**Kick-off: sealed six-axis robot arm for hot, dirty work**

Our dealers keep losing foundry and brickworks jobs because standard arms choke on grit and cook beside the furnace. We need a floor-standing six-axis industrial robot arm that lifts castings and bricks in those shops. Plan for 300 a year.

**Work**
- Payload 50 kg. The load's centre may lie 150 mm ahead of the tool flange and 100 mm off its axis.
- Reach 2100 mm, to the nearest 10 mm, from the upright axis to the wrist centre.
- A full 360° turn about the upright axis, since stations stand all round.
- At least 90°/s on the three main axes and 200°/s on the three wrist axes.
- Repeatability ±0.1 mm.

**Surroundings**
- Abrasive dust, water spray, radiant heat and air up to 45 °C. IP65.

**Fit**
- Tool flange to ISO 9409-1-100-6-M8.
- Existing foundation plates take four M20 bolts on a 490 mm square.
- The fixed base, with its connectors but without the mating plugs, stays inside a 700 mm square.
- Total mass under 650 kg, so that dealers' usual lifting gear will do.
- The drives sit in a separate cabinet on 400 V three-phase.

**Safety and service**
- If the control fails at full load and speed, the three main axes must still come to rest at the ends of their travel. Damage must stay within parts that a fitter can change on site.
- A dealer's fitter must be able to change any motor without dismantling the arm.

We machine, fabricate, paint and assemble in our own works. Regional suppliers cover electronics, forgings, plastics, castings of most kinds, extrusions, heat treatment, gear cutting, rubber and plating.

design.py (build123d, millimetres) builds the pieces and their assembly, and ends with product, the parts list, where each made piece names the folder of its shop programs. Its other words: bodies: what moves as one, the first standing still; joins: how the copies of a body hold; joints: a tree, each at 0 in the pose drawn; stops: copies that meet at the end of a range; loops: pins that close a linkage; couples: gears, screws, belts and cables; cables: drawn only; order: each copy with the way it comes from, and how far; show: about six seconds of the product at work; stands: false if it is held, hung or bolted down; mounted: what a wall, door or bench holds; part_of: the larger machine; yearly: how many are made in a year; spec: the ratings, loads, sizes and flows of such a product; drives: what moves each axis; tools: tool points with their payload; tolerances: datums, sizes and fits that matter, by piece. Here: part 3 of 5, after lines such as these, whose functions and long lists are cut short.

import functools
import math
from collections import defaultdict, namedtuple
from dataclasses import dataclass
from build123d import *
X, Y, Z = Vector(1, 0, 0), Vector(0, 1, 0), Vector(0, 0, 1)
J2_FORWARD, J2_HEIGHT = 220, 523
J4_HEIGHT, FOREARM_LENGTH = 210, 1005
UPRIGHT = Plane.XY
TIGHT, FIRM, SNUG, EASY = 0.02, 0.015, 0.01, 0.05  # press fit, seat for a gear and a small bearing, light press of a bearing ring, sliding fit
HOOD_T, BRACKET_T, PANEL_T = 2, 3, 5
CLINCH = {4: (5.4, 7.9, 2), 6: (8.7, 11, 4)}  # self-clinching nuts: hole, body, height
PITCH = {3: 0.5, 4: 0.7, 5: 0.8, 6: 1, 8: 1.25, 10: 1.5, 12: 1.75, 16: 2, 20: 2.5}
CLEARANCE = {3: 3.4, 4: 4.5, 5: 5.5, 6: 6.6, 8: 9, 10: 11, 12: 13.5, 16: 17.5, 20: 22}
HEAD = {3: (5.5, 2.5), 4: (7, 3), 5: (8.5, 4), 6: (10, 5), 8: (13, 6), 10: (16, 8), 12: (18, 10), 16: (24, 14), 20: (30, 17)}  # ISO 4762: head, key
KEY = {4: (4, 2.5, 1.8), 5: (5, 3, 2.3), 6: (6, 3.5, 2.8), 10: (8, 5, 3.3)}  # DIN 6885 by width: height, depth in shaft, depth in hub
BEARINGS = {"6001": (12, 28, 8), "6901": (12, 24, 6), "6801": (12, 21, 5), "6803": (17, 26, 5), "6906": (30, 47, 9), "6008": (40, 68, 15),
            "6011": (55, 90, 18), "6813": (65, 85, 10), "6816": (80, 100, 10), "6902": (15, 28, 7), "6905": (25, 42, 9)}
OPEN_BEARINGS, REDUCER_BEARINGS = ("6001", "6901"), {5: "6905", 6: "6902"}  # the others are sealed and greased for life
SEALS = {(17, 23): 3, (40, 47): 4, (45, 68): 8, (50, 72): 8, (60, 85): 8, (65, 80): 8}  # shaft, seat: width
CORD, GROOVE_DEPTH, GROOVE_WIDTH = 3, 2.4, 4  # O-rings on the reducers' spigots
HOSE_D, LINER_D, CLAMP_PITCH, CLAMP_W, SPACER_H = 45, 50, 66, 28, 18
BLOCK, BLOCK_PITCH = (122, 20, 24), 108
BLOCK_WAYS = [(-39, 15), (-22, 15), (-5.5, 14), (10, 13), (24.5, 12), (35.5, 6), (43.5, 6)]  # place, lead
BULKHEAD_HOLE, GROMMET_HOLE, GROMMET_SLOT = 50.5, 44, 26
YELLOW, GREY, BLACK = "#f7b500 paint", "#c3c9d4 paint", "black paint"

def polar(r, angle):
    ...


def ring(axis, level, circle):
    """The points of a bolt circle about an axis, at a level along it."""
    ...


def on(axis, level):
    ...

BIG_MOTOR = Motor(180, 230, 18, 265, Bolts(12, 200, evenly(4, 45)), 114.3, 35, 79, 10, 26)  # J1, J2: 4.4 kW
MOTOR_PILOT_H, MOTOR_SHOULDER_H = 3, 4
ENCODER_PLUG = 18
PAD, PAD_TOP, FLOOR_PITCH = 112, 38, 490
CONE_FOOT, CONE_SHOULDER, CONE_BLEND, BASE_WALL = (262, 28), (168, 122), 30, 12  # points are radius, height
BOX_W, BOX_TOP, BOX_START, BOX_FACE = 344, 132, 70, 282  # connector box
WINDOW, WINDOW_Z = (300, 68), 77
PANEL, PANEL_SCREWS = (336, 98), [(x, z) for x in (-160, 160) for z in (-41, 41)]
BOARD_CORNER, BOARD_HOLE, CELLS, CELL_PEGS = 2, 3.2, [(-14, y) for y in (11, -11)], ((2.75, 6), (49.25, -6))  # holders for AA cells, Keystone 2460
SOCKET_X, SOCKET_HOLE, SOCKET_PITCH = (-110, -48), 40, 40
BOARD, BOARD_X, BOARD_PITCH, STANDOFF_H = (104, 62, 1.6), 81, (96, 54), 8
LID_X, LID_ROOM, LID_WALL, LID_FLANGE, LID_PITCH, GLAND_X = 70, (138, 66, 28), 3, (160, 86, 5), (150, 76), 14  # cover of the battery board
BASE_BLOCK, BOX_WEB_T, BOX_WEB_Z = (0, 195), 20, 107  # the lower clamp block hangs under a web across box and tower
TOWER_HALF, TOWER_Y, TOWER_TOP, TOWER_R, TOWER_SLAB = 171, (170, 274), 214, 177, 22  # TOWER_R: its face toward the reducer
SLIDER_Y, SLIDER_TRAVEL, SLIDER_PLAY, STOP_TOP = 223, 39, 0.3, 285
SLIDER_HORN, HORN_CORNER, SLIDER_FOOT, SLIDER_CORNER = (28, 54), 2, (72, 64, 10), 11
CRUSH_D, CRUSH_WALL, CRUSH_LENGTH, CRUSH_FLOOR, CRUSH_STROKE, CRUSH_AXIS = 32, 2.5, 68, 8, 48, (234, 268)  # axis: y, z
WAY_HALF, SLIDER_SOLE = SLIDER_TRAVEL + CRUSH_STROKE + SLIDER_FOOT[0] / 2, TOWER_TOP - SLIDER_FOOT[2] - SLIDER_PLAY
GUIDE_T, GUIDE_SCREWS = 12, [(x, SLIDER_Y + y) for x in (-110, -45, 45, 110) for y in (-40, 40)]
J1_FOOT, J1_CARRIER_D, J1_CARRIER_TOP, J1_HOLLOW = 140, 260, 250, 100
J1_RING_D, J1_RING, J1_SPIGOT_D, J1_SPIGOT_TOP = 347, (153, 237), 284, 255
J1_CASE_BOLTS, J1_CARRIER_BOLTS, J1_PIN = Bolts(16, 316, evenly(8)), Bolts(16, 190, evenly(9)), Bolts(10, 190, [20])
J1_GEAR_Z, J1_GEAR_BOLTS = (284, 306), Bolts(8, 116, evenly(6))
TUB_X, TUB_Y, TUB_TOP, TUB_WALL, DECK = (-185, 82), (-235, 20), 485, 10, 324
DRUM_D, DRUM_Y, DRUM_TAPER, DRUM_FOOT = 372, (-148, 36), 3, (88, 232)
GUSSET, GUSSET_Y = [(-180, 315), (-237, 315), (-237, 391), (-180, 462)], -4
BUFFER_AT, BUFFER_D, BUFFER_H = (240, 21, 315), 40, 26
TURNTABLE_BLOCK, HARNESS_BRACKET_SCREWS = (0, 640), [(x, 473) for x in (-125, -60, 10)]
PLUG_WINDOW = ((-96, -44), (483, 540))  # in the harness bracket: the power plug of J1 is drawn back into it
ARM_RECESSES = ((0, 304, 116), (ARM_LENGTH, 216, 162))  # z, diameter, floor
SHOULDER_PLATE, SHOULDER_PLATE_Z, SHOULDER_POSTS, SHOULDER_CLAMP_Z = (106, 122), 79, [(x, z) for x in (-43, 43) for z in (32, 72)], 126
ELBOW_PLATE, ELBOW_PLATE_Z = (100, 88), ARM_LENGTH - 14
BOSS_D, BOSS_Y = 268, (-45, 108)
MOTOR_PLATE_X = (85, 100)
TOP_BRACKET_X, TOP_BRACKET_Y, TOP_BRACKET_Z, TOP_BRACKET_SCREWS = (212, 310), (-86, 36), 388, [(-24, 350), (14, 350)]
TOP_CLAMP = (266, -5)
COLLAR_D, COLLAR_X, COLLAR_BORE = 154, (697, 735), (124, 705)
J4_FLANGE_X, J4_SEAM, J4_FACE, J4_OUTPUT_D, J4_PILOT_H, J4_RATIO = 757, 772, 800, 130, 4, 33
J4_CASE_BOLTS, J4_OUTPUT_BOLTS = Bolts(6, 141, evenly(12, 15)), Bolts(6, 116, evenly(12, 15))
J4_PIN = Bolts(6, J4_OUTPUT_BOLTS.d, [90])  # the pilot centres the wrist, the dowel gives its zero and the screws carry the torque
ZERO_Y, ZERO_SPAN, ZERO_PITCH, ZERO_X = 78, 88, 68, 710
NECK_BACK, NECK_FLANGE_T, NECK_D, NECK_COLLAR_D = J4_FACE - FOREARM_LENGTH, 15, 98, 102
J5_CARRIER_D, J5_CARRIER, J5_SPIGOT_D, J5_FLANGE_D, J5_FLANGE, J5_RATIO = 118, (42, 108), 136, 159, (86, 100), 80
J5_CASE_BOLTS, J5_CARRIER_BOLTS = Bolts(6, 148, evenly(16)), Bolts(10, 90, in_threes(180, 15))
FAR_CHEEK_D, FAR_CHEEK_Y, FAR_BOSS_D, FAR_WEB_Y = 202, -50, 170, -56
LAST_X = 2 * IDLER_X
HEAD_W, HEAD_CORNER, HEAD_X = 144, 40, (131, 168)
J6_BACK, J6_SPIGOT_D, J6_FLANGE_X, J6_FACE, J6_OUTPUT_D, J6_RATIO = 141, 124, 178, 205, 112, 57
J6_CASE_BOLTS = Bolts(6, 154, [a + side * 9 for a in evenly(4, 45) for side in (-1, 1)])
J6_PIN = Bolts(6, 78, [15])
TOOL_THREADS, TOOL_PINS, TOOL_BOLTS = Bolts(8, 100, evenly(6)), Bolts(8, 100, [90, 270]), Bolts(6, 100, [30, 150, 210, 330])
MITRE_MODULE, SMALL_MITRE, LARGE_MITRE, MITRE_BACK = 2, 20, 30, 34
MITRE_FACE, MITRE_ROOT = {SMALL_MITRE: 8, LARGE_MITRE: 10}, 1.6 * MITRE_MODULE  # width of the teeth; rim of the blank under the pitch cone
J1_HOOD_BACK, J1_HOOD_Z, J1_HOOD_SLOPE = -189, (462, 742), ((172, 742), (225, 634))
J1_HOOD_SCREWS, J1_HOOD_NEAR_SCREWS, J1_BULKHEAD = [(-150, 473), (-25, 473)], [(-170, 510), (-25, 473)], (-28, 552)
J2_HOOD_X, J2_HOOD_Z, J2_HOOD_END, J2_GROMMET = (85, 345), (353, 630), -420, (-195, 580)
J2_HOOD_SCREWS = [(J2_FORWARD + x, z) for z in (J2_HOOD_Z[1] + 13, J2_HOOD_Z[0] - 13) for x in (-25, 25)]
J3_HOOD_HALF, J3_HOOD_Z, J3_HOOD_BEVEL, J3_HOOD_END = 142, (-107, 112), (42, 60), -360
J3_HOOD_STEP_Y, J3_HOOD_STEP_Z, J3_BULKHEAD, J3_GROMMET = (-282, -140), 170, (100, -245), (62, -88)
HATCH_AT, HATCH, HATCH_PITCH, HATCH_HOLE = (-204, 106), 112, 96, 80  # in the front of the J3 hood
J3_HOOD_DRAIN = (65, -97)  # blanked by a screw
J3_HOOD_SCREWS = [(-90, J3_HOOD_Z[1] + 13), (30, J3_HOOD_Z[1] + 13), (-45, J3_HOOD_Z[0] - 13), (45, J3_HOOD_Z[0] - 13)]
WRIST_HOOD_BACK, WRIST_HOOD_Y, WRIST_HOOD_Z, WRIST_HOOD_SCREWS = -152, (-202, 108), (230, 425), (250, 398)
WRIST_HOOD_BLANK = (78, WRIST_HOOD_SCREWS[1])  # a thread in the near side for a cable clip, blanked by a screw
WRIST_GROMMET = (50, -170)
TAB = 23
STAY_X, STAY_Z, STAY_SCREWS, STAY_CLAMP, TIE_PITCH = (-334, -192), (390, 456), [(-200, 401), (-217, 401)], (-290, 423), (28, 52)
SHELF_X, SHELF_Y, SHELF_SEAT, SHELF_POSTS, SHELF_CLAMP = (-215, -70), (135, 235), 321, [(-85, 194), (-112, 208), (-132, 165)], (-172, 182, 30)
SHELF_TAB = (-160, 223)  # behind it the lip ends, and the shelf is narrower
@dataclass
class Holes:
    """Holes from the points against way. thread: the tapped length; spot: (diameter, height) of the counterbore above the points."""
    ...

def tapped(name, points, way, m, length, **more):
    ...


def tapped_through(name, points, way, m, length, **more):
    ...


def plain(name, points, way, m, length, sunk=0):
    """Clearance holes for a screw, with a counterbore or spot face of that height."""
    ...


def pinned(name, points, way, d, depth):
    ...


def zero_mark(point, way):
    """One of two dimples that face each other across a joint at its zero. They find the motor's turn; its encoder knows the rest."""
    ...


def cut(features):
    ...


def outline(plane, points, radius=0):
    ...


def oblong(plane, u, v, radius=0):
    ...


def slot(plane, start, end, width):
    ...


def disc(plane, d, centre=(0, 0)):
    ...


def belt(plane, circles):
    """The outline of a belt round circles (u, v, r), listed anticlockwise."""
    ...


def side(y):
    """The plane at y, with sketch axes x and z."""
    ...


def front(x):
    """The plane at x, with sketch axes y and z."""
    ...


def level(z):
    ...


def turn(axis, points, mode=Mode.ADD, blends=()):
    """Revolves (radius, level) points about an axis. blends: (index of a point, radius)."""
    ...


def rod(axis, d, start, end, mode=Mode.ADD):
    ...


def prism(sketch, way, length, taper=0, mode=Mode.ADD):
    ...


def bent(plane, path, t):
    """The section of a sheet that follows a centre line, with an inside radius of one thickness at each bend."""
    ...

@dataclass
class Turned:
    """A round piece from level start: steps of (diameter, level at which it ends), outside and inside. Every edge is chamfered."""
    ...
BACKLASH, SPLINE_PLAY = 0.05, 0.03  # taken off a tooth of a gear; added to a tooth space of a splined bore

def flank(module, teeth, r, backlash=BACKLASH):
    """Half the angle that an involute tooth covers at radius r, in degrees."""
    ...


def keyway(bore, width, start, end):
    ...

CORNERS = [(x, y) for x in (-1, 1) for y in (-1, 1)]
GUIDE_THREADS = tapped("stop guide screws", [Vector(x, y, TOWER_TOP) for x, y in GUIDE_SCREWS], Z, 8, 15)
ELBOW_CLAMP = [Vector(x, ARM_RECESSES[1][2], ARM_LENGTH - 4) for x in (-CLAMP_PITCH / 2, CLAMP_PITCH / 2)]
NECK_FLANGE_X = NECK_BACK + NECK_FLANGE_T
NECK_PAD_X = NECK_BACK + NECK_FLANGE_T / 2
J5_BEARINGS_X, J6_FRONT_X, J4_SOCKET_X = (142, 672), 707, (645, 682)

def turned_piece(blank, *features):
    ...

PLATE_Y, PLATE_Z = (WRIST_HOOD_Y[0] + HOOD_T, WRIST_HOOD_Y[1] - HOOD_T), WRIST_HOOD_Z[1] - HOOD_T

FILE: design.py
# ================================================================ hoods, in 2 mm sheet
# Every way for a lead is open toward the edge from which the hood slides on, so the hoods come off over plugged-in motors
H = HOOD_T / 2


def pierce(plane, points, d, reach=4):
    """Laser-cut holes through the sheet that lies at the plane."""
    for point in points:
        extrude(disc(plane, d, point), reach, both=True, mode=Mode.SUBTRACT)


def keyhole(plane, centre, edge):
    """The hole for a grommet, with a slot to the sheet's edge."""
    pierce(plane, [centre], GROMMET_HOLE)
    extrude(slot(plane, centre, edge, GROMMET_SLOT), 4, both=True, mode=Mode.SUBTRACT)


def j1_hood_slope(z, inset=0):
    (x0, z0), (x1, z1) = J1_HOOD_SLOPE
    return x0 + (x1 - x0) * (z0 - z) / (z0 - z1) - inset * math.hypot(x1 - x0, z0 - z1) / (z0 - z1), z


J1_HOOD_LIP = 713  # the sloping front stops here over the drum


def make_j1_hood():
    (low, top), (far, near) = J1_HOOD_Z, TUB_Y
    with BuildPart() as hood:
        prism(bent(side(far), [(J1_HOOD_BACK + H, low), (J1_HOOD_BACK + H, top - H), j1_hood_slope(top - H, H), j1_hood_slope(J1_HOOD_LIP, H)],
                   HOOD_T), Y, near - far)
        prism(bent(side(far), [j1_hood_slope(J1_HOOD_LIP + 5, H), j1_hood_slope(J1_HOOD_SLOPE[1][1], H)], HOOD_T), Y, DRUM_Y[0] - 8 - far)
        extrude(slot(front(J1_HOOD_BACK), J1_BULKHEAD, (J1_BULKHEAD[0], low), 64), 4, both=True, mode=Mode.SUBTRACT)
    return hood.part


def j1_hood_side(y, lower_front, screw_holes):
    low, top = J1_HOOD_Z
    with BuildSketch(side(y), mode=Mode.PRIVATE) as plate:
        Polygon((J1_HOOD_BACK, top), (J1_HOOD_BACK, low), *lower_front, J1_HOOD_SLOPE[0], align=None)
        fillet(plate.vertices().group_by(Axis.Y)[-1], 2 * HOOD_T)
    prism(plate.sketch, Y, HOOD_T)
    pierce(side(y), screw_holes, CLEARANCE[6])


def make_j1_hood_near_side():
    clear = DRUM_D / 2 + 3
    with BuildPart() as plate:
        j1_hood_side(TUB_Y[1], [(J2_FORWARD - clear, J1_HOOD_Z[0]), (J2_FORWARD - clear, J2_HEIGHT), j1_hood_slope(J1_HOOD_LIP - 10)],
                     J1_HOOD_NEAR_SCREWS)
        pierce(side(TUB_Y[1]), [(J2_FORWARD, J2_HEIGHT)], 2 * clear)
    return plate.part


def make_j1_hood_far_side():
    with BuildPart() as plate:
        j1_hood_side(TUB_Y[0] - HOOD_T, [(J2_HOOD_X[0] - 2, J1_HOOD_Z[0]), (J2_HOOD_X[0] - 2, J1_HOOD_SLOPE[1][1]), J1_HOOD_SLOPE[1]],
                     J1_HOOD_SCREWS)
    return plate.part


def hood_tab(face, z, way, x):
    """A tab that turns up or down from a wall at z and lies on the face at y = face."""
    prism(bent(front(x[0]), [(face - 20, z), (face - H, z), (face - H, z + way * TAB)], HOOD_T), X, x[1] - x[0])


def j2_hood_half(path, z, way):
    prism(bent(side(J2_HOOD_END), path, HOOD_T), Y, DRUM_Y[0] - 2 * HOOD_T - J2_HOOD_END)
    hood_tab(DRUM_Y[0], z, way, (J2_FORWARD - 40, J2_FORWARD + 40))
    pierce(side(DRUM_Y[0]), J2_HOOD_SCREWS, CLEARANCE[6])


def make_j2_hood_upper():
    (back, face), (low, top) = J2_HOOD_X, J2_HOOD_Z
    with BuildPart() as hood:
        j2_hood_half([(face - H, low), (face - H, top - H), (back, top - H)], top - H, 1)
    return hood.part


def make_j2_hood_lower():
    (back, face), (low, top) = J2_HOOD_X, J2_HOOD_Z
    with BuildPart() as hood:
        j2_hood_half([(back + H, top - HOOD_T), (back + H, low + H), (face - HOOD_T, low + H)], low + H, -1)
        keyhole(front(back), J2_GROMMET, (DRUM_Y[0], J2_GROMMET[1]))
    return hood.part


def make_j2_hood_end():
    with BuildPart() as plate:
        prism(oblong(side(J2_HOOD_END), J2_HOOD_X, J2_HOOD_Z, 2 * HOOD_T), -Y, HOOD_T)
    return plate.part


HATCH_SCREWS = [Vector(J3_HOOD_HALF, HATCH_AT[0] + a * HATCH_PITCH / 2, HATCH_AT[1] + b * HATCH_PITCH / 2) for a, b in CORNERS]


def make_hatch():
    with BuildPart() as plate:
        prism(oblong(front(J3_HOOD_HALF), *((middle - HATCH / 2, middle + HATCH / 2) for middle in HATCH_AT), 4), X, HOOD_T)
        pierce(front(J3_HOOD_HALF), [(p.Y, p.Z) for p in HATCH_SCREWS], CLEARANCE[4])
    return plate.part

def make_j3_hood():
    x, (low, top), (dx, dz), near = J3_HOOD_HALF - H, J3_HOOD_Z, J3_HOOD_BEVEL, BOSS_Y[0] - 2 * HOOD_T
    with BuildPart() as hood:
        prism(bent(side(J3_HOOD_END), [(x, top), (x, low + dz), (x - dx, low + H), (dx - x, low + H), (-x, low + dz), (-x, top)], HOOD_T), Y, near - J3_HOOD_END)
        for wall in (x - H, -x - H):
            prism(oblong(front(wall), J3_HOOD_STEP_Y, (top - 5, J3_HOOD_STEP_Z)), X, HOOD_T)
        prism(oblong(front(x - 2), (-66, 0), (top - 14, top + 1)), X, 4, mode=Mode.SUBTRACT)
        hood_tab(BOSS_Y[0], low + H, -1, (-60, 60))
        pierce(side(BOSS_Y[0]), J3_HOOD_SCREWS[2:], CLEARANCE[6])
        pierce(front(J3_HOOD_HALF), [HATCH_AT], HATCH_HOLE)
        pierce(front(J3_HOOD_HALF), [(p.Y, p.Z) for p in HATCH_SCREWS], CLINCH[4][0])
        pierce(level(low), [J3_HOOD_DRAIN], CLINCH[4][0])
    return hood.part


def make_j3_hood_lid():
    x, (low, top), (dx, dz), (rise, fall), step = J3_HOOD_HALF - HOOD_T, J3_HOOD_Z, J3_HOOD_BEVEL, J3_HOOD_STEP_Y, J3_HOOD_STEP_Z
    end, near = J3_HOOD_END + H, BOSS_Y[0] - 2 * HOOD_T
    with BuildPart() as lid:
        prism(bent(front(-x), [(end, low + dz + 1), (end, top - H), (rise + H, top - H), (rise + H, step - H), (fall - H, step - H),
                               (fall - H, top - H), (near, top - H)], HOOD_T), X, 2 * x)
        prism(outline(side(J3_HOOD_END), [(x, low + dz + 1), (x - dx, low + HOOD_T + 0.5), (dx - x, low + HOOD_T + 0.5), (-x, low + dz + 1)]), Y, HOOD_T)
        prism(oblong(level(top - 4), (90, x + 1), (-66, 0)), Z, 6, mode=Mode.SUBTRACT)
        hood_tab(BOSS_Y[0], top - H, 1, (-110, 42))
        pierce(side(BOSS_Y[0]), J3_HOOD_SCREWS[:2], CLEARANCE[6])
        pierce(level(step), [J3_BULKHEAD], BULKHEAD_HOLE)
        keyhole(level(top), J3_GROMMET, (J3_GROMMET[0], BOSS_Y[0]))
    return lid.part


def make_wrist_hood():
    (far, near), (low, top) = WRIST_HOOD_Y, WRIST_HOOD_Z
    with BuildPart() as hood:
        prism(bent(front(WRIST_HOOD_BACK), [(near - H, low), (near - H, top - H), (far + H, top - H), (far + H, low)], HOOD_T), X,
              MOTOR_PLATE_X[1] - WRIST_HOOD_BACK)
        for y in WRIST_HOOD_Y:
            pierce(side(y), [(sum(MOTOR_PLATE_X) / 2, z) for z in WRIST_HOOD_SCREWS], CLEARANCE[5])
        pierce(side(near), [WRIST_HOOD_BLANK], CLINCH[4][0])
    return hood.part


def make_wrist_hood_back():
    low, top = WRIST_HOOD_Z
    with BuildPart() as back:
        prism(bent(side(PLATE_Y[0]), [(WRIST_HOOD_BACK + H, top - 10), (WRIST_HOOD_BACK + H, low + H), (MOTOR_PLATE_X[0] - 1, low + H)], HOOD_T), Y,
              PLATE_Y[1] - PLATE_Y[0])
        prism(oblong(front(WRIST_HOOD_BACK), PLATE_Y, (top - 20, PLATE_Z), 3), X, HOOD_T)
        keyhole(level(low), WRIST_GROMMET, (MOTOR_PLATE_X[0], WRIST_GROMMET[1]))
    return back.part


# ================================================================ brackets, in 3 mm sheet
B = BRACKET_T / 2


def clamp_holes(plane, pitch=CLAMP_PITCH):
    return Holes("clinch nuts", [plane.from_local_coords((x * pitch / 2, 0, 0)) for x in (-1, 1)], plane.z_dir, CLINCH[6][0], BRACKET_T + 1)


# Where the harness clamps stand: the hose runs along each plane's y.
SHELF_Z = SHELF_SEAT + SPACER_H
SHOULDER_PLATE_Y = ARM_RECESSES[0][2] + SPACER_H
STAY_CLAMP_AT = Plane((STAY_CLAMP[0], GUSSET_Y, STAY_CLAMP[1]), X, Y)
SHELF_CLAMP_AT = Plane((*SHELF_CLAMP[:2], SHELF_Z + BRACKET_T), polar(1, SHELF_CLAMP[2] - 90), Z)
SHOULDER_CLAMP_AT = Plane((0, SHOULDER_PLATE_Y + BRACKET_T, SHOULDER_CLAMP_Z), X, Y)
ELBOW_CLAMP_AT = Plane((0, ELBOW_CLAMP[0].Y + BRACKET_T, ELBOW_CLAMP[0].Z), X, Y)
TOP_CLAMP_AT = Plane((*TOP_CLAMP, TOP_BRACKET_Z), X, -Z)
TIE_HOLES = [(STAY_CLAMP[0] + a * TIE_PITCH[0] / 2, STAY_CLAMP[1] + b * TIE_PITCH[1] / 2) for a, b in CORNERS]
TUB_INSIDE, BULKHEAD_X = TUB_Y[1] - TUB_WALL, J1_HOOD_BACK + HOOD_T + 1
BASE_BLOCK_AT = Plane((*BASE_BLOCK, BOX_WEB_Z - SPACER_H), Y, -Z)
TURNTABLE_BLOCK_AT = Plane((TURNTABLE_BLOCK[0], TUB_INSIDE - BRACKET_T, TURNTABLE_BLOCK[1]), -X, -Y)
HOOD_POST_HOLE = Holes("hood post", [Vector(J1_HOOD_NEAR_SCREWS[0][0], TUB_INSIDE, J1_HOOD_NEAR_SCREWS[0][1])], Y, CLINCH[6][0], BRACKET_T + 1)
BLOCK_NUT_HOLES = clamp_holes(TURNTABLE_BLOCK_AT, BLOCK_PITCH)


def make_harness_bracket():
    """It stands in the tub and carries the sleeve's bulkhead and, high above the cable tube, the upper clamp block, so that the J1 hood carries no lead."""
    y, low, top, foot, clear = TUB_INSIDE - B, TUB_TOP + 3, J1_BULKHEAD[1] + 38, TUB_TOP - 30, J2_FORWARD - DRUM_D / 2 - 8
    (middle, high), half = TURNTABLE_BLOCK, BLOCK[0] / 2 + 2
    with BuildPart() as bracket:
        prism(bent(level(low), [(BULKHEAD_X + B, J1_BULKHEAD[0] - 38), (BULKHEAD_X + B, y), (BULKHEAD_X + 20, y)], BRACKET_T), Z, top - low)
        prism(outline(side(TUB_INSIDE), [(BULKHEAD_X + 15, top), (BULKHEAD_X + 15, low), (-150, low), (-150, foot), (clear, foot), (clear, 570),
                                         (middle + half, high - 10), (middle + half, high + 12), (middle - half, high + 12), (-150, top)]), -Y, BRACKET_T)
        pierce(front(BULKHEAD_X), [J1_BULKHEAD], BULKHEAD_HOLE)
        pierce(side(TUB_INSIDE), HARNESS_BRACKET_SCREWS, CLEARANCE[6])
        extrude(oblong(side(TUB_INSIDE), *PLUG_WINDOW, 8), BRACKET_T + 1, both=True, mode=Mode.SUBTRACT)
        cut([HOOD_POST_HOLE, BLOCK_NUT_HOLES])
    return bracket.part


GUIDE_HOLES = plain("screws", [point + Z * GUIDE_T for point in GUIDE_THREADS.points], Z, 8, GUIDE_T + 1)
GUIDE_MARK = zero_mark((0, SLIDER_Y + SLIDER_HORN[1] / 2 + 6, TOWER_TOP + GUIDE_T), Z)


def stop_guide_blank():
    reach, half = SLIDER_TRAVEL + CRUSH_STROKE + SLIDER_HORN[0] / 2, SLIDER_HORN[1] / 2 + 2 * SLIDER_PLAY
    with BuildPart() as guide:
        prism(oblong(level(TOWER_TOP), (1 - WAY_HALF, WAY_HALF - 1), (TOWER_Y[0] + 2, TOWER_Y[1]), 6), Z, GUIDE_T)
        rod(UPRIGHT, 2 * TOWER_R, TOWER_TOP, TOWER_TOP + GUIDE_T, Mode.SUBTRACT)
        prism(oblong(level(TOWER_TOP), (-reach, reach), (SLIDER_Y - half, SLIDER_Y + half), HORN_CORNER), Z, GUIDE_T, mode=Mode.SUBTRACT)
        GUIDE_HOLES.cut()
    return guide.part


def make_stop_guide():
    with BuildPart() as guide:
        add(stop_guide_blank())
        GUIDE_MARK.cut()
    return guide.part


def make_stay():
    with BuildPart() as stay:
        prism(oblong(side(GUSSET_Y), STAY_X, STAY_Z, 4), -Y, BRACKET_T)
        pierce(side(GUSSET_Y), STAY_SCREWS, CLEARANCE[6])
        pierce(side(GUSSET_Y), TIE_HOLES, 6)
    return stay.part


def make_shelf():
    with BuildPart() as shelf:
        prism(bent(front(SHELF_TAB[0]), [(SHELF_Y[0], SHELF_Z + B), (SHELF_Y[1] - B, SHELF_Z + B), (SHELF_Y[1] - B, SHELF_Z - 15)], BRACKET_T), X,
              SHELF_X[1] - SHELF_TAB[0])
        prism(oblong(level(SHELF_Z), (SHELF_X[0], SHELF_TAB[0] + 20), (SHELF_Y[0], SHELF_TAB[1]), 6), Z, BRACKET_T)
        pierce(level(SHELF_Z), SHELF_POSTS, CLEARANCE[6])
        clamp_holes(SHELF_CLAMP_AT).cut()
    return shelf.part


def cable_plate(y, size, z):
    prism(oblong(side(y), (-size[0] / 2, size[0] / 2), (z - size[1] / 2, z + size[1] / 2), 6), Y, BRACKET_T)


def make_shoulder_plate():
    with BuildPart() as plate:
        cable_plate(SHOULDER_PLATE_Y, SHOULDER_PLATE, SHOULDER_PLATE_Z)
        pierce(side(SHOULDER_PLATE_Y), SHOULDER_POSTS, CLEARANCE[6])
        clamp_holes(SHOULDER_CLAMP_AT).cut()
    return plate.part


def make_elbow_plate():
    with BuildPart() as plate:
        cable_plate(ELBOW_CLAMP[0].Y, ELBOW_PLATE, ELBOW_PLATE_Z)
        pierce(side(ELBOW_CLAMP[0].Y), [(p.X, p.Z) for p in ELBOW_CLAMP], CLEARANCE[6])
    return plate.part


def make_top_bracket():
    (back, tip), (far, near), z = TOP_BRACKET_X, TOP_BRACKET_Y, TOP_BRACKET_Z + B
    with BuildPart() as bracket:
        prism(bent(side(-40), [(back + B, 338), (back + B, z), (back + 20, z)], BRACKET_T), Y, 40 + near)
        prism(oblong(level(TOP_BRACKET_Z), (back + 2 * BRACKET_T, tip), (far, near)), Z, BRACKET_T)
        pierce(front(back), TOP_BRACKET_SCREWS, CLEARANCE[6])
        clamp_holes(TOP_CLAMP_AT).cut()
    return bracket.part


def zero_plate(half, screws_x):
    prism(outline(side(ZERO_Y), half + [(x, -z) for x, z in half[::-1]], 2), Y, BRACKET_T)
    pierce(side(ZERO_Y), [(screws_x, z * ZERO_PITCH / 2) for z in (-1, 1)], CLEARANCE[4])


def make_fixed_zero_plate():
    with BuildPart() as plate:
        zero_plate([(ZERO_X - 11, ZERO_SPAN / 2), (ZERO_X + 6, ZERO_SPAN / 2), (J4_FLANGE_X - 6, 13), (J4_SEAM - 0.5, 13)], ZERO_X - 3)
    return plate.part


def make_turning_zero_plate():
    with BuildPart() as plate:
        zero_plate([(NECK_FLANGE_X + 1, ZERO_SPAN / 2), (NECK_BACK - 1, ZERO_SPAN / 2), (NECK_BACK - 8, 13), (J4_SEAM + 0.5 - FOREARM_LENGTH, 13)], NECK_PAD_X)
    return plate.part


# ================================================================ connector plate, battery board and its cover
PANEL_FACE = BOX_FACE + PANEL_T
SOCKET_SCREWS = tapped_through("socket screws", [Vector(x + a * SOCKET_PITCH / 2, PANEL_FACE, WINDOW_Z + b * SOCKET_PITCH / 2)
                                                 for x in SOCKET_X for a, b in CORNERS], Y, 4, PANEL_T + 1)
BOARD_HOLES = [(a * BOARD_PITCH[0] / 2, b * BOARD_PITCH[1] / 2) for a, b in CORNERS]
STANDOFF_HOLES = Holes("standoffs", [Vector(BOARD_X + u, PANEL_FACE, WINDOW_Z + v) for u, v in BOARD_HOLES], Y, 4.2, PANEL_T + 1)
LID_HOLES = [(a * LID_PITCH[0] / 2, b * LID_PITCH[1] / 2) for a, b in CORNERS]
LID_SCREWS = tapped_through("cover screws", [Vector(LID_X + u, PANEL_FACE, WINDOW_Z + v) for u, v in LID_HOLES], Y, 4, PANEL_T + 1)
GLAND_THREAD = tapped_through("gland", [Vector(GLAND_X, PANEL_FACE, WINDOW_Z + 7)], Y, 12, PANEL_T + 1, pitch=1.5)
PANEL_HOLES = [SOCKET_SCREWS, STANDOFF_HOLES, LID_SCREWS, GLAND_THREAD]
LID_GROOVE, LID_GROOVE_DEPTH = 4, 2.3  # its middle from the room; for a 3 mm cord
LID_DRAFT = 1.5


def make_connector_plate():
    with BuildPart() as plate:
        prism(oblong(side(BOX_FACE), (-PANEL[0] / 2, PANEL[0] / 2), (WINDOW_Z - PANEL[1] / 2, WINDOW_Z + PANEL[1] / 2), 6), Y, PANEL_T)
        pierce(side(BOX_FACE), [(x, WINDOW_Z + z) for x, z in PANEL_SCREWS], CLEARANCE[5], PANEL_T)
        pierce(side(BOX_FACE), [(x, WINDOW_Z) for x in SOCKET_X], SOCKET_HOLE + 0.5, PANEL_T)
        cut(PANEL_HOLES)
    return plate.part


def round_the_room(z, out):
    """The outline of the battery cover's room, so much larger on every side."""
    return oblong(level(z), *((-size / 2 - out, size / 2 + out) for size in LID_ROOM[:2]), 8 + out)


def make_battery_cover():
    length, width, thickness = LID_FLANGE
    with BuildPart() as cover:
        prism(round_the_room(0, LID_WALL), Z, LID_ROOM[2] + LID_WALL, LID_DRAFT)
        fillet(cover.edges().group_by(Axis.Z)[-1], 1.5 * LID_WALL)
        prism(oblong(level(0), (-length / 2, length / 2), (-width / 2, width / 2), 5), Z, thickness, LID_DRAFT)
        fillet(cover.faces().filter_by(Plane.XY).sort_by(Axis.Z)[1].inner_wires()[0].edges(), LID_WALL / 2)
        prism(round_the_room(0, LID_GROOVE + GROOVE_WIDTH / 2), Z, LID_GROOVE_DEPTH, mode=Mode.SUBTRACT)
        prism(round_the_room(0, LID_GROOVE - GROOVE_WIDTH / 2), Z, LID_GROOVE_DEPTH)
        with BuildPart(mode=Mode.SUBTRACT) as room:
            prism(round_the_room(0, 0), Z, LID_ROOM[2], LID_DRAFT)
            fillet(room.edges().group_by(Axis.Z)[-1], LID_WALL / 2)
        pierce(level(0), LID_HOLES, CLEARANCE[4], thickness)
    return cover.part


def make_battery_board():  # keeps the encoders' turn counts while the cabinet is off
    with BuildPart() as board:
        with BuildSketch():
            RectangleRounded(*BOARD[:2], BOARD_CORNER)
            with Locations(*BOARD_HOLES):
                Circle(BOARD_HOLE / 2, mode=Mode.SUBTRACT)
            with Locations(*CELLS), Locations(*CELL_PEGS):
                Circle(2.64 / 2, mode=Mode.SUBTRACT)
        extrude(amount=BOARD[2])
    return board.part


# ================================================================ bought: fasteners, bearings, seals
def hexagon(across, start, end, mode=Mode.SUBTRACT):
    with BuildSketch(level(start), mode=Mode.PRIVATE) as section:
        RegularPolygon(across / 2, 6, major_radius=False)
    prism(section.sketch, Z, end - start, mode=mode)


@functools.cache
def make_cap_screw(m, length):
    head, key = HEAD[m]
    with BuildPart() as screw:
        turn(UPRIGHT, [(0, -length), (m / 2 - 0.6, -length), (m / 2, 0.6 - length), (m / 2, 0), (head / 2, 0), (head / 2, 0.9 * m),
                       (head / 2 - 0.09 * m, m), (0, m)])
        hexagon(key, 0.45 * m, m)
    return screw.part


@functools.cache
def make_button_screw(m, length):
    head, high, key = {3: (5.7, 1.65, 2), 4: (7.6, 2.2, 2.5), 5: (9.5, 2.75, 3), 6: (10.5, 3.3, 4)}[m]
    with BuildPart() as screw:
        turn(UPRIGHT, [(0, -length), (m / 2 - 0.6, -length), (m / 2, 0.6 - length), (m / 2, 0), (head / 2, 0), (head / 2, 0.15 * high),
                       (0.45 * head, 0.4 * high), (0.25 * head, high), (0, high)])
        hexagon(key, 0.4 * high, high)
    return screw.part


def make_floor_bolt():  # its length in the floor is left off
    return make_cap_screw(20, PAD_TOP + 3)


def make_set_screw(m, length):
    with BuildPart() as screw:
        turn(UPRIGHT, [(0, -length), (m / 2 - 0.6, -length), (m / 2, 0.6 - length), (m / 2, 0), (0, 0)])
        hexagon(m / 2, -m / 2, 0)
    return screw.part


def make_sleeve(bore, d, length):
    with BuildPart() as sleeve:
        Cylinder(d / 2, length, align=(Align.CENTER, Align.CENTER, Align.MIN))
        if bore:
            Hole(bore / 2)
    return sleeve.part


def make_dowel(d, length):
    with BuildPart() as dowel:
        Cylinder(d / 2, length, align=(Align.CENTER, Align.CENTER, Align.MIN))
        chamfer(dowel.edges().filter_by(GeomType.CIRCLE), d / 10)
    return dowel.part


def key_bar(plane, width, length):
    with BuildSketch(plane, mode=Mode.PRIVATE) as section:
        SlotOverall(length, width, rotation=90)
    prism(section.sketch, X, KEY[width][0])


def make_key(width, length):
    with BuildPart() as key:
        key_bar(front(0), width, length)
    return key.part


def make_bearing_ring(name, outer):  # the row of balls is a ridge on the inner ring; cage and shields are one with the outer ring
    bore, d, width = BEARINGS[name]
    wall, half = 0.15 * (d - bore), width / 6 + 0.05 * outer
    race, way, seat_ = bore / 2 + wall + 0.3 * outer, 1 if outer else -1, (d if outer else bore) / 2
    shield = [(race, 0.4), (d / 2 - wall, 0.4), (d / 2 - wall, 0)] if outer else [(race, 0)]
    section = [(race + wall / 2, width / 2 - half), (race, width / 2 - half), *shield, (seat_ - 0.3 * way, 0), (seat_, 0.3)]
    return unit_part(section + [(r, width - z) for r, z in section[::-1]])


def make_o_ring(spigot):
    with BuildPart() as ring_:
        Torus(spigot / 2 - GROOVE_DEPTH + CORD / 2, CORD / 2)
    return ring_.part


def make_lip_seal(shaft, d):
    """Its open side, which faces the grease, is toward +z."""
    r, rim, width = shaft / 2, d / 2, SEALS[shaft, d]
    t = min(2, width / 3)
    return unit_part([(r + t / 2, 0), (rim + TIGHT, 0), (rim + TIGHT, width), (rim - t, width), (rim - t, t), (r + 1.25 * t, t), (r + t, width - t / 2),
                      (r - 0.1, width - t), (r - 0.1, width - 1.5 * t)])


def studded(body, m, length, socket=0):
    """A bought fitting with a threaded stud under its face."""
    with BuildPart() as fitting:
        turn(UPRIGHT, [(0, -length), (m / 2, -length), (m / 2, 0), *body, (0, body[-1][1])])
        if socket:
            hexagon(socket, body[-1][1] - 4, body[-1][1])
    return fitting.part


def stud_thread(m, length, pitch=None):
    return [{"male": True, "d": m, "pitch": pitch or PITCH[m], "from": [0, 0, 0], "to": [0, 0, -length]}]


def make_grease_plug():
    return studded([(7, 0), (7, 3)], 10, 8, socket=5)


def make_taper_plug():
    return make_set_screw(10, 8)


def make_grease_nipple():
    return studded([(8, 0), (8, 6), (3, 6), (2.5, 11), (3.2, 13), (2, 15)], 10, BASE_WALL + 10)


def make_earth_bolt():  # its nuts and serrated washers are one collar
    return studded([(8, 0), (8, 9), (4, 9), (4, 16)], 8, BASE_WALL + 14)


def make_gland():  # drawn tightened on its 3 mm lead
    with BuildPart() as gland:
        turn(UPRIGHT, [(0, -8), (6, -8), (6, 5.5), (8.4, 5.5), (8.4, 16), (6, 22), (0, 22)])
        hexagon(15, 0, 3.5, Mode.ADD)
        rod(UPRIGHT, 3, -8, 22, Mode.SUBTRACT)
    return gland.part


def make_clinch_nut(m):
    hole, body, high = CLINCH[m]
    return unit_part([(m / 2, -0.9), (hole / 2, -0.9), (hole / 2, 0), (body / 2, 0), (body / 2, high), (m / 2, high)])


STANDOFF_THREAD = Holes("", [Vector(0, 0, STANDOFF_H)], Z, 3, 6.5, thread=5.5)


def make_standoff():  # its clinching head, which sinks into the plate and holds it both ways, is left off
    return unit_part([(0, 0), (STANDOFF_HOLES.d / 2, 0), (STANDOFF_HOLES.d / 2, STANDOFF_H), (0, STANDOFF_H)], STANDOFF_THREAD)


def make_cover_seal():
    path = round_the_room(LID_GROOVE_DEPTH - CORD / 2, LID_GROOVE).wire()
    with BuildPart() as seal:
        sweep(disc(Plane(path @ 0, z_dir=path % 0), CORD), path)
    return seal.part


def make_push_in_fitting(height):
    return studded([(8, 0), (8, 7), (6, 7), (6, height)], 10, 8, socket=4)


def make_buffer():
    return studded([(BUFFER_D / 2, 0), (BUFFER_D / 2, BUFFER_H - 4), (BUFFER_D / 2 - 4, BUFFER_H)], 10, 16, socket=8)


def make_guide_pin():
    return studded([(10, 0), (10, 52), (8, 54)], 10, 10, socket=6)


def make_hose_clamp():
    r, foot = LINER_D / 2, CLAMP_PITCH / 2 + 8
    with BuildPart() as clamp:
        with BuildSketch(Plane.XZ):
            SlotOverall(4 * r + 4, 2 * r + 4, rotation=90)
            Rectangle(2 * foot, 4)
            SlotOverall(4 * r, 2 * r, rotation=90, mode=Mode.SUBTRACT)
            split(bisect_by=Plane.XZ, keep=Keep.BOTTOM)
        extrude(amount=CLAMP_W / 2, both=True)
        prism(oblong(level(r / 2), (-foot, foot), (-2, 2)), Z, 2 * r, mode=Mode.SUBTRACT)
        pierce(level(0), [(x * CLAMP_PITCH / 2, 0) for x in (-1, 1)], CLEARANCE[6])
    return clamp.part


def make_clamp_liner():  # it is slit to go round the sleeve, and squeezes it; its flared ends keep the sleeve off the saddle's edges
    r, bore, end = LINER_D / 2, HOSE_D / 2 - 0.4, CLAMP_W / 2 + 3
    with BuildPart() as liner:
        turn(Plane((0, 0, r), X, Y), [(bore + 1.5, -end), (r, -end), (r, end), (bore + 1.5, end), (bore, end - 5), (bore, 5 - end)])
    return liner.part


def make_cable_tie():
    r, x, back = HOSE_D / 2, TIE_PITCH[0] / 2 - 2.3, -BRACKET_T - 0.05
    loop = lambda t: belt(side(-1.8), [(0, r, r + t), (-x, back + 1, 1 + t), (x, back + 1, 1 + t)])
    with BuildPart() as tie:
        prism(loop(1.2), Y, 3.6)
        prism(loop(0), Y, 3.6, mode=Mode.SUBTRACT)
        prism(oblong(level(back), (-3, 3), (-3, 3), 1), -Z, 5)
    return tie.part


def make_clamp_block():  # its two halves and their cover plate are drawn as one
    length, width, height = BLOCK
    with BuildPart() as block:
        prism(oblong(level(0), (-length / 2, length / 2), (-width / 2, width / 2), 3), Z, height)
        for x, d in BLOCK_WAYS:
            pierce(side(0), [(x, height / 2)], d, width)
        pierce(level(0), [(x * BLOCK_PITCH / 2, 0) for x in (-1, 1)], CLEARANCE[6], height)
    return block.part


# ================================================================ bought: electrics
BULKHEAD_IN, BULKHEAD_OUT = 16, 24
HARNESS_PLUG, PLUG_NOSE = (40, 30), (34, 6)  # it passes the bushes of the cable tube


def make_bulkhead():
    with BuildPart() as connector:
        add(studded([(30, 0), (30, 6), (27, 6), (27, BULKHEAD_OUT - 4), (24, BULKHEAD_OUT)], 50, BULKHEAD_IN))
        rod(UPRIGHT, PLUG_NOSE[0], -BULKHEAD_IN, PLUG_NOSE[1] - BULKHEAD_IN, Mode.SUBTRACT)
    return connector.part


def make_harness_plug():
    (d, length), (nose, reach) = HARNESS_PLUG, PLUG_NOSE
    return unit_part([(0, -reach), (nose / 2 - 1, -reach), (nose / 2, 1 - reach), (nose / 2, 0), (d / 2, 0), (d / 2, length - 1), (d / 2 - 1, length), (0, length)])


def make_bulkhead_nut():
    with BuildPart() as nut:
        hexagon(55, 0, 6, Mode.ADD)
        rod(UPRIGHT, 60, 0, 6, Mode.INTERSECT)
        rod(UPRIGHT, 50, 0, 6, Mode.SUBTRACT)
    return nut.part


def make_grommet():
    r = GROMMET_HOLE / 2
    with BuildPart() as grommet:
        turn(UPRIGHT, [(r - 4, 2), (r + 2, 2), (r + 2, 0), (r, 0), (r, -HOOD_T), (r + 2, -HOOD_T), (r + 2, -HOOD_T - 2), (r - 4, -HOOD_T - 2)])
    return grommet.part


SOCKET_IN = 20


def make_socket():
    with BuildPart() as socket:
        prism(oblong(level(0), (-26, 26), (-26, 26), 5), Z, 4)
        rod(UPRIGHT, SOCKET_HOLE, -SOCKET_IN, 26)
        rod(UPRIGHT, SOCKET_HOLE - 6, 10, 26, Mode.SUBTRACT)
        prism(oblong(level(10), (-2, 2), (14, 18)), Z, 14)
        pierce(level(0), [(a * SOCKET_PITCH / 2, b * SOCKET_PITCH / 2) for a, b in CORNERS], CLEARANCE[4], 5)
    return socket.part


# A servo motor stands with its face on z = 0 and its sockets toward +y.
def motor_levels(motor):
    """Where stator, brake and encoder end."""
    return -round(0.6 * motor.length), -round(0.82 * motor.length), -motor.length


def motor_sockets(motor):
    """The mouths of the power socket and the encoder socket."""
    stator, brake, end = motor_levels(motor)
    return Plane((0, motor.frame / 2 + 3, stator + motor.plug), Z, Y), Plane((0, round(0.3 * motor.frame) + 5, (brake + end) / 2), Z, Y)


def motor_shell(motor, start, end):
    with BuildSketch(level(start), mode=Mode.PRIVATE) as section:
        RegularPolygon(motor.frame / 2 - 2, 8, major_radius=False, rotation=22.5)
    prism(section.sketch, Z, end - start)


def plug_socket(plane, d):
    rod(plane, d, -9, 0)
    rod(plane, d - 6, -5, 0, Mode.SUBTRACT)


@functools.cache
def make_stator(motor):
    end, half = motor_levels(motor)[0], motor.frame / 2
    with BuildPart() as stator:
        prism(oblong(level(0), (-half, half), (-half, half)), -Z, motor.flange)
        rod(UPRIGHT, motor.corners, -motor.flange, 0, Mode.INTERSECT)
        rod(UPRIGHT, motor.pilot - EASY, 0, MOTOR_PILOT_H)
        motor_shell(motor, end, -motor.flange)
        plug_socket(motor_sockets(motor)[0], motor.plug)
        rod(UPRIGHT, motor.shaft + 0.2, end, -motor.flange, Mode.SUBTRACT)
        rod(UPRIGHT, motor.shaft + 3.2, -motor.flange, MOTOR_PILOT_H, Mode.SUBTRACT)
        rod(UPRIGHT, 0.55 * motor.frame, end + 10, -motor.flange - 8, Mode.SUBTRACT)
        plain("", ring(UPRIGHT, 0, motor.bolts), Z, motor.bolts.m, motor.flange).cut()
    return stator.part


def shaft_end(motor):
    """The tapped centre hole to DIN 332."""
    return tapped("", [on(UPRIGHT, motor.reach)], Z, *((12, 28) if motor.shaft > 30 else (6, 16)))


@functools.cache
def make_rotor(motor):
    stator, brake, end = motor_levels(motor)
    with BuildPart() as rotor:
        rod(UPRIGHT, motor.shaft, end + 12, motor.reach)
        rod(UPRIGHT, motor.shaft + 3, 1 - motor.flange, MOTOR_SHOULDER_H)
        rod(UPRIGHT, 0.55 * motor.frame - 1.2, stator + 16, -motor.flange - 14)
        rod(UPRIGHT, 0.6 * motor.frame, (stator + brake) / 2 - 2, (stator + brake) / 2 + 2)  # brake disc
        key_bar(Plane((motor.shaft / 2 - KEY[motor.key][1], 0, 0.6 * motor.reach), Y, X), motor.key, round(0.7 * motor.reach))
        shaft_end(motor).cut()
    return rotor.part


@functools.cache
def make_brake(motor):
    stator, brake, _ = motor_levels(motor)
    with BuildPart() as part:
        motor_shell(motor, brake, stator)
        rod(UPRIGHT, motor.shaft + 1, brake, stator, Mode.SUBTRACT)
        rod(UPRIGHT, 0.6 * motor.frame + 2, (stator + brake) / 2 - 2.3, (stator + brake) / 2 + 2.3, Mode.SUBTRACT)
    return part.part


@functools.cache
def make_encoder(motor):
    _, brake, end = motor_levels(motor)
    with BuildPart() as encoder:
        turn(UPRIGHT, [(0, end), (0.3 * motor.frame - 3, end), (0.3 * motor.frame, end + 3), (0.3 * motor.frame, brake), (0, brake)])
        plug_socket(motor_sockets(motor)[1], ENCODER_PLUG)
        rod(UPRIGHT, motor.shaft + 1, end + 10, brake, Mode.SUBTRACT)
    return encoder.part


def plug_outlet(d):
    return Vector(d, 0, d / 2 + 2)


def make_plug(d):
    """An angled plug: it goes in along -z, and its lead leaves along +x."""
    outlet = plug_outlet(d)
    with BuildPart() as plug:
        turn(UPRIGHT, [(0, -5), (d / 2 - 3, -5), (d / 2 - 3, 0), (d / 2, 0), (d / 2, d), (d / 2 - 2, d + 2), (0, d + 2)])
        rod(Plane((0, 0, outlet.Z), Y, X), d - 6, 0, outlet.X)
    return plug.part


# ================================================================ bought: reducers and mitre gears
# The reducers have the spigots, ratings and masses of their catalogue sizes; teeth and pins are left out
# Those of J5 and J6 come with their input shaft on two ball bearings, and that of J6 in a square case to the robot maker's drawing.
# The mitre gears are stock gears, with hub and bore turned to suit by their supplier.
GAP = 0.3  # between the parts of a unit


def spigot(d, start, end):
    """A reducer's spigot with its lead-in and the groove for its O-ring, as (radius, level) points."""
    r, way = (d - EASY) / 2, math.copysign(1, end - start)
    middle = o_ring_level(start, end)
    near, far = middle - way * GROOVE_WIDTH / 2, middle + way * GROOVE_WIDTH / 2
    return [(r - 1, start), (r, start + way), (r, near), (d / 2 - GROOVE_DEPTH, near), (d / 2 - GROOVE_DEPTH, far), (r, far), (r, end)]


def main_bearing(r, middle, play=0):  # the rollers between a reducer's case and its output are a ridge in a groove
    half = 3 + play
    return [(r + play, middle - half), (r + 2.5 + play, middle - half), (r + 2.5 + play, middle + half), (r + play, middle + half)]


def o_ring_level(start, end):
    return end - math.copysign(8, end - start)


def through(bolts, start, end):
    return plain("", ring(UPRIGHT, end, bolts), Z, bolts.m, end - start)


def unit_part(points, *features):
    with BuildPart() as part:
        turn(UPRIGHT, points)
        cut(features)
    return part.part


J1_INPUT_THREADS = tapped("", ring(UPRIGHT, J1_GEAR_Z[0], J1_GEAR_BOLTS), Z, 8, 18)
J1_CARRIER_THREADS = tapped("", ring(UPRIGHT, J1_FOOT, J1_CARRIER_BOLTS), -Z, 16, 28)


def make_j1_case():
    bore, r, (low, high) = J1_CARRIER_D / 2 + GAP, J1_RING_D / 2, J1_RING
    return unit_part([(bore, J1_SPIGOT_TOP), *spigot(J1_SPIGOT_D, J1_SPIGOT_TOP, high), (r - 2, high), (r, high - 2), (r, low + 3), (r - 3, low), (bore, low),
                      *main_bearing(J1_CARRIER_D / 2, low + 20, GAP)], through(J1_CASE_BOLTS, low, high))


def make_j1_carrier():
    r, bore = (J1_CARRIER_D - EASY) / 2, J1_HOLLOW / 2
    return unit_part([(bore, J1_FOOT), (r - 1, J1_FOOT), (r, J1_FOOT + 1), *main_bearing(r, J1_RING[0] + 20), (r, J1_CARRIER_TOP), (bore, J1_CARRIER_TOP)],
                     J1_CARRIER_THREADS, pinned("", ring(UPRIGHT, J1_FOOT, J1_PIN), -Z, 10, 14))


def make_j1_input():
    r, face = J1_HOLLOW / 2 - GAP, J1_GEAR_Z[0]
    return unit_part([(35, J1_CARRIER_TOP - 40), (r, J1_CARRIER_TOP - 40), (r, face - 24), (70, face - 24), (70, face), (40, face), (40, face + 4),
                      (35, face + 4)], J1_INPUT_THREADS)


def output_threads(reducer):
    return [tapped("", ring(UPRIGHT, reducer.face, b), Z, b.m, 14 + b.m * 0.75) for b in reducer.output_bolts]


def make_joint_case(reducer):
    bore, (shoulder, top) = reducer.core / 2 + GAP, reducer.flange
    return unit_part([(bore, reducer.back), *spigot(reducer.spigot, reducer.back, shoulder), (reducer.d / 2, shoulder), (reducer.d / 2, top),
                      (reducer.ring / 2, top), (reducer.ring / 2, reducer.front), (bore, reducer.front),
                      *main_bearing(reducer.core / 2, shoulder + 10, GAP)[::-1]], through(reducer.case_bolts, shoulder, top))


def make_joint_output(reducer):
    core, r, back, face = reducer.core / 2, (reducer.output - EASY) / 2, reducer.back + 2, reducer.face
    return unit_part([(27, back), (core, back), *main_bearing(core, reducer.flange[0] + 10), (core, reducer.front + 1), (r, reducer.front + 1),
                      (r, face - 1), (r - 1, face), (0, face), (0, face - 14), (22, face - 14), (22, back + 22), (27, back + 12)],
                     *output_threads(reducer), pinned("", ring(UPRIGHT, face, reducer.pin), Z, 10, 14),
                     Holes("", ring(UPRIGHT, face, reducer.plug), Z, 6, face - reducer.front))


def centre_bolt_seat(reducer):
    return reducer.motor_face + BIG_MOTOR.reach + 12


def make_joint_input(reducer):
    """The input gear: a bolt down its middle draws it against the end of the motor's shaft."""
    mouth, floor, bore = reducer.motor_face + MOTOR_SHOULDER_H + 1, reducer.motor_face + BIG_MOTOR.reach, BIG_MOTOR.shaft / 2
    end, seat_, hole = reducer.face - 14 - GAP, centre_bolt_seat(reducer), CLEARANCE[12] / 2
    with BuildPart() as gear:
        turn(UPRIGHT, [(bore, mouth), (24, mouth), (25, mouth + 1), (25, floor + 5), (15, floor + 20), (15, end - 14), (21, end - 14), (21, end - 1),
                       (20, end), (10, end), (10, seat_), (hole, seat_), (hole, floor), (bore, floor)])
        keyway(BIG_MOTOR.shaft, BIG_MOTOR.key, mouth, floor)
    return gear.part


J4_OUTPUT_THREADS = tapped("", ring(UPRIGHT, J4_FACE, J4_OUTPUT_BOLTS), Z, 6, 13)
J4_CORE_R, J4_INPUT_R, J4_SLEEVE_R, J4_HOLLOW_R = 54, 32, 28, 22


def make_j4_case():
    (d, start), face, r, core, bore = COLLAR_BORE, COLLAR_X[1], COLLAR_D / 2, J4_CORE_R + GAP, J4_INPUT_R + GAP
    return unit_part([(bore, start), *spigot(d, start, face), (r, face), (r, J4_FLANGE_X), (64, J4_FLANGE_X), (64, J4_SEAM - 1), (core, J4_SEAM - 1),
                      *main_bearing(J4_CORE_R, J4_FLANGE_X + 5, GAP)[::-1], (core, start + 12), (bore, start + 12)], through(J4_CASE_BOLTS, face, J4_FLANGE_X))

def make_j4_output():
    r, pilot, start, core, bore = J4_OUTPUT_D / 2, (BEARINGS["6008"][1] - EASY) / 2, COLLAR_BORE[1] + 12 + GAP, J4_CORE_R, J4_SLEEVE_R + GAP
    return unit_part([(bore, start), (core, start), *main_bearing(core, J4_FLANGE_X + 5), (core, J4_SEAM + 1), (r, J4_SEAM + 1), (r, J4_FACE),
                      (pilot, J4_FACE), (pilot, J4_FACE + J4_PILOT_H), (bore, J4_FACE + J4_PILOT_H), *main_bearing(J4_SLEEVE_R, J4_FLANGE_X + 5, GAP)[::-1]],
                     J4_OUTPUT_THREADS, pinned("", ring(UPRIGHT, J4_FACE, J4_PIN), Z, 6, 10))


def make_j4_input():
    (mouth, floor), step, end = J4_SOCKET_X, COLLAR_BORE[1] + 12, J4_FACE - 10
    with BuildPart() as sleeve:
        turn(UPRIGHT, [(27.5, mouth + 1), (28.5, mouth), (J4_INPUT_R, mouth), (J4_INPUT_R, step), (J4_SLEEVE_R, step),
                       *main_bearing(J4_SLEEVE_R, J4_FLANGE_X + 5), (J4_SLEEVE_R, end), (J4_HOLLOW_R, end), (J4_HOLLOW_R, floor), (27.5, floor)])
        keyway(55, 5, mouth, floor)
    return sleeve.part


J5_BOLT_SEAT, J5_ANVIL_WAY = J5_CARRIER[1] - 12, 26
INPUT_BEARINGS = {5: (J5_CARRIER[0] + 2, J5_CARRIER[1] - 13), 6: (J6_BACK + 3, J6_FACE - 19)}


def input_housing(joint, start, end):
    """The bore for the two bearings of a reducer's input shaft, from its end back to its start."""
    _, d, width = BEARINGS[REDUCER_BEARINGS[joint]]
    r, lip = d / 2, d / 2 - 1.5
    seats = [point for at in INPUT_BEARINGS[joint] for point in ((lip, at), (r, at), (r, at + width), (lip, at + width))]
    return [(lip, end), *seats[::-1], (lip, start)]


def make_j5_carrier():
    (start, end), r = J5_CARRIER, (J5_CARRIER_D - EASY) / 2
    return unit_part([(r - 1, start), (r, start + 1), *main_bearing(r, J5_FLANGE[0] + 7), (r, end), *input_housing(5, start, end)],
                     plain("", ring(UPRIGHT, J5_BOLT_SEAT, J5_CARRIER_BOLTS), Z, 10, J5_BOLT_SEAT - start, sunk=13))


def make_j5_case():
    """Its lid is open in the middle, so that an anvil backs the input shaft while the mitre gear is pressed on. The round cover closes it."""
    bore, start, (shoulder, top), r = J5_CARRIER_D / 2 + GAP, 2 - FAR_CHEEK_Y, J5_FLANGE, J5_FLANGE_D / 2
    lid = J5_CARRIER[1] + GAP
    return unit_part([(bore, start), *spigot(J5_SPIGOT_D, start, shoulder), (r, shoulder), (r, top), (62.5, top), (62.5, lid + 1), (61.5, lid + 2),
                      (J5_ANVIL_WAY / 2, lid + 2), (J5_ANVIL_WAY / 2, lid), (bore, lid),
                      *main_bearing(J5_CARRIER_D / 2, shoulder + 7, GAP)[::-1]], through(J5_CASE_BOLTS, shoulder, top),
                     Holes("", ring(UPRIGHT, lid + 2, J5_CARRIER_BOLTS), Z, 18, 3))


def input_shaft(joint, stub, key, start, shoulder, end):
    (bore, _, width), (near, far) = BEARINGS[REDUCER_BEARINGS[joint]], INPUT_BEARINGS[joint]
    return Turned(start, [(stub + SNUG, shoulder), (bore, near + width), (bore + 3, far), (bore, end)], None, ((*key, (start + shoulder) / 2),), edge=0.3)


# Each stub is tight in its mitre gear and ends short of the gear's face, so that an end screw draws the gear on and holds it against its shim.
J5_MITRE_BACK = J5_CARRIER[0] - 2
J5_INPUT = input_shaft(5, 20, (6, 12), 25.5, J5_MITRE_BACK, J5_CARRIER[1])
J6_INPUT = input_shaft(6, 12, (4, 16), LAST_X + 16.5, LAST_X + MITRE_BACK, J6_FACE - 10)
J5_INPUT_THREAD, J6_INPUT_THREAD = (tapped("", [on(UPRIGHT, shaft.start)], -Z, m, length) for shaft, m, length in ((J5_INPUT, 6, 15), (J6_INPUT, 5, 11)))


def make_j5_input():
    return turned_piece(J5_INPUT, J5_INPUT_THREAD)


J6_OUTPUT_THREADS = tapped("", ring(UPRIGHT, J6_FACE, TOOL_BOLTS), Z, 6, 14)
J6_CORE_R = 52


def make_j6_case():
    face, half, recess = HEAD_X[1], HEAD_W / 2, J6_OUTPUT_D / 2 + GAP
    with BuildPart() as case:
        prism(oblong(level(face), (-half, half), (-half, half), HEAD_CORNER), Z, J6_FLANGE_X - face)
        turn(UPRIGHT, [(0, J6_BACK), *spigot(J6_SPIGOT_D, J6_BACK, face), (62, face), (62, J6_FACE - 6), (0, J6_FACE - 6)])
        turn(UPRIGHT, [(0, J6_BACK), (J6_CORE_R + GAP, J6_BACK), *main_bearing(J6_CORE_R, face + 5, GAP), (J6_CORE_R + GAP, J6_FACE - 21), (recess, J6_FACE - 21),
                       (recess, J6_FACE), (0, J6_FACE)], Mode.SUBTRACT)
        through(J6_CASE_BOLTS, face, J6_FLANGE_X).cut()
    return case.part


def make_j6_output():
    r, core, back, floor = (J6_OUTPUT_D - EASY) / 2, J6_CORE_R, J6_BACK + 2, J6_FACE - 10 + GAP
    return unit_part([(core, back), *main_bearing(core, HEAD_X[1] + 5), (core, J6_FACE - 20), (r, J6_FACE - 20), (r, J6_FACE), (0, J6_FACE), (0, floor),
                      *input_housing(6, back, floor)], J6_OUTPUT_THREADS, pinned("", ring(UPRIGHT, J6_FACE, J6_PIN), Z, 6, 10))


def make_j6_input():
    return turned_piece(J6_INPUT, J6_INPUT_THREAD)


def mitre_front(teeth):
    """How far a mitre gear's front face lies from its apex."""
    cone = MITRE_MODULE * teeth / math.sqrt(2)
    return (1 - MITRE_FACE[teeth] / cone) * (cone + MITRE_ROOT) / math.sqrt(2)


def make_mitre_gear(teeth, bore, key, hub, back, boss=None):
    """A straight mitre gear with its apex at the origin and a tooth toward +x."""
    m, cone = MITRE_MODULE, MITRE_MODULE * teeth / math.sqrt(2)
    virtual, toe = teeth * math.sqrt(2), 1 - MITRE_FACE[teeth] / cone
    corner = lambda height, f: (f * (cone + height) / math.sqrt(2), f * (cone - height) / math.sqrt(2))
    heel_root, toe_root = corner(-MITRE_ROOT, 1), corner(-MITRE_ROOT, toe)
    tail = [(hub / 2, back - 1.5), (boss / 2, back - 1.5), (boss / 2, back)] if boss else [(hub / 2, back)]
    gaps = []
    for f in (toe - 0.05, 1.05):
        with BuildSketch(Plane((f * cone / math.sqrt(2), 0, f * cone / math.sqrt(2)), X - Z, X + Z)) as gap:
            with BuildLine():
                for way in (-1, 1):
                    wall = [(Vector(polar(r, way * (180 / virtual - flank(m, virtual, r, 2 * BACKLASH)))) - Vector(cone, 0)) * f
                            for r in (cone - 0.85 * m, cone, cone + 1.15 * m)]
                    ThreePointArc(*wall)
                    Polyline(wall[0], (-1.25 * m * f, 0.8 * wall[0].Y))
                Line((-1.25 * m * f, 0.8 * wall[0].Y), (-1.25 * m * f, -0.8 * wall[0].Y))
                Line(wall[2], (wall[2].X, -wall[2].Y))
            make_face()
        gaps.append(gap.sketch)
    with BuildPart() as cutter:
        loft(gaps, ruled=True)
    with BuildPart() as gear:
        turn(UPRIGHT, [(bore / 2, toe_root[1]), toe_root, corner(m, toe), corner(m, 1), heel_root, (hub / 2, heel_root[1]), *tail, (bore / 2, back)])
        with PolarLocations(0, teeth, 180 / teeth):
            add(cutter.part, mode=Mode.SUBTRACT)
        keyway(bore, key, max(back - 26, 0), back)
    return gear.part


# ================================================================ where every copy stands, in the order of assembly
# Spigots are sealed by O-rings; the flat joints of the grease rooms take liquid gasket
# All screws but those of hoods and covers go in with threadlocker, and the plugs with thread sealant.
# Every grease room has a way in and a way out. The cartridges' bearings are open, so the three rooms of the wrist fill from the oblong cover.
# Lip seals on and between the three drive shafts close the rooms of elbow and wrist; the forearm between them stays dry.
WHERE, BODIES, JOINS, STANDARD = defaultdict(list), defaultdict(list), [], {}
BASE = Location()


def toward(frame, way):
    return (frame * Pos(way)).position - frame.position


def stand(frame, point, way, x_dir=None):
    return frame * Plane(origin=point, x_dir=x_dir, z_dir=way).location


def turned_to(frame, axis, angle):
    return frame * axis.location * Rot(0, 0, angle)


def fit(name, body, *places, way=None, travel=40, joined=None):
    """Places copies of a piece on a body and gives their step: they come from way, or from their own +z. joined: (the step that put the other piece, the join)."""
    names = [f"{name}-{len(WHERE[name]) + k + 1}" for k in range(len(places))]
    WHERE[name] += places
    BODIES[body] += names
    if joined:
        JOINS.extend([copy, first(joined[0]), joined[1]] for copy in names)
    return {"put": names, "from": list(way or toward(places[0], Z)), "travel": travel}


def first(step):
    return step["put"][0]


def together(*steps, way=None, travel=None):
    return {"put": [copy for step in steps for copy in step["put"]], "from": list(way or steps[0]["from"]), "travel": travel or steps[0]["travel"]}


def group(name, steps, way, travel):
    """What is built aside and then goes in as one."""
    return [{"group": name, "steps": steps}, {"put": [f"@{name}"], "from": list(way), "travel": travel}]


def screws(m, length, body, frame, points, way, painted=False, button=False):
    name = ("Painted " if painted else "Plated ") + ("button screw" if button else "screw") + f" M{m}x{length}"
    STANDARD[name] = {"bought": f"{'ISO7380' if button else 'ISO4762'} M{m}x{length}", "finish": YELLOW if painted else "zinc steel"}
    return fit(name, body, *(stand(frame, point, way) for point in points), travel=length + 5)
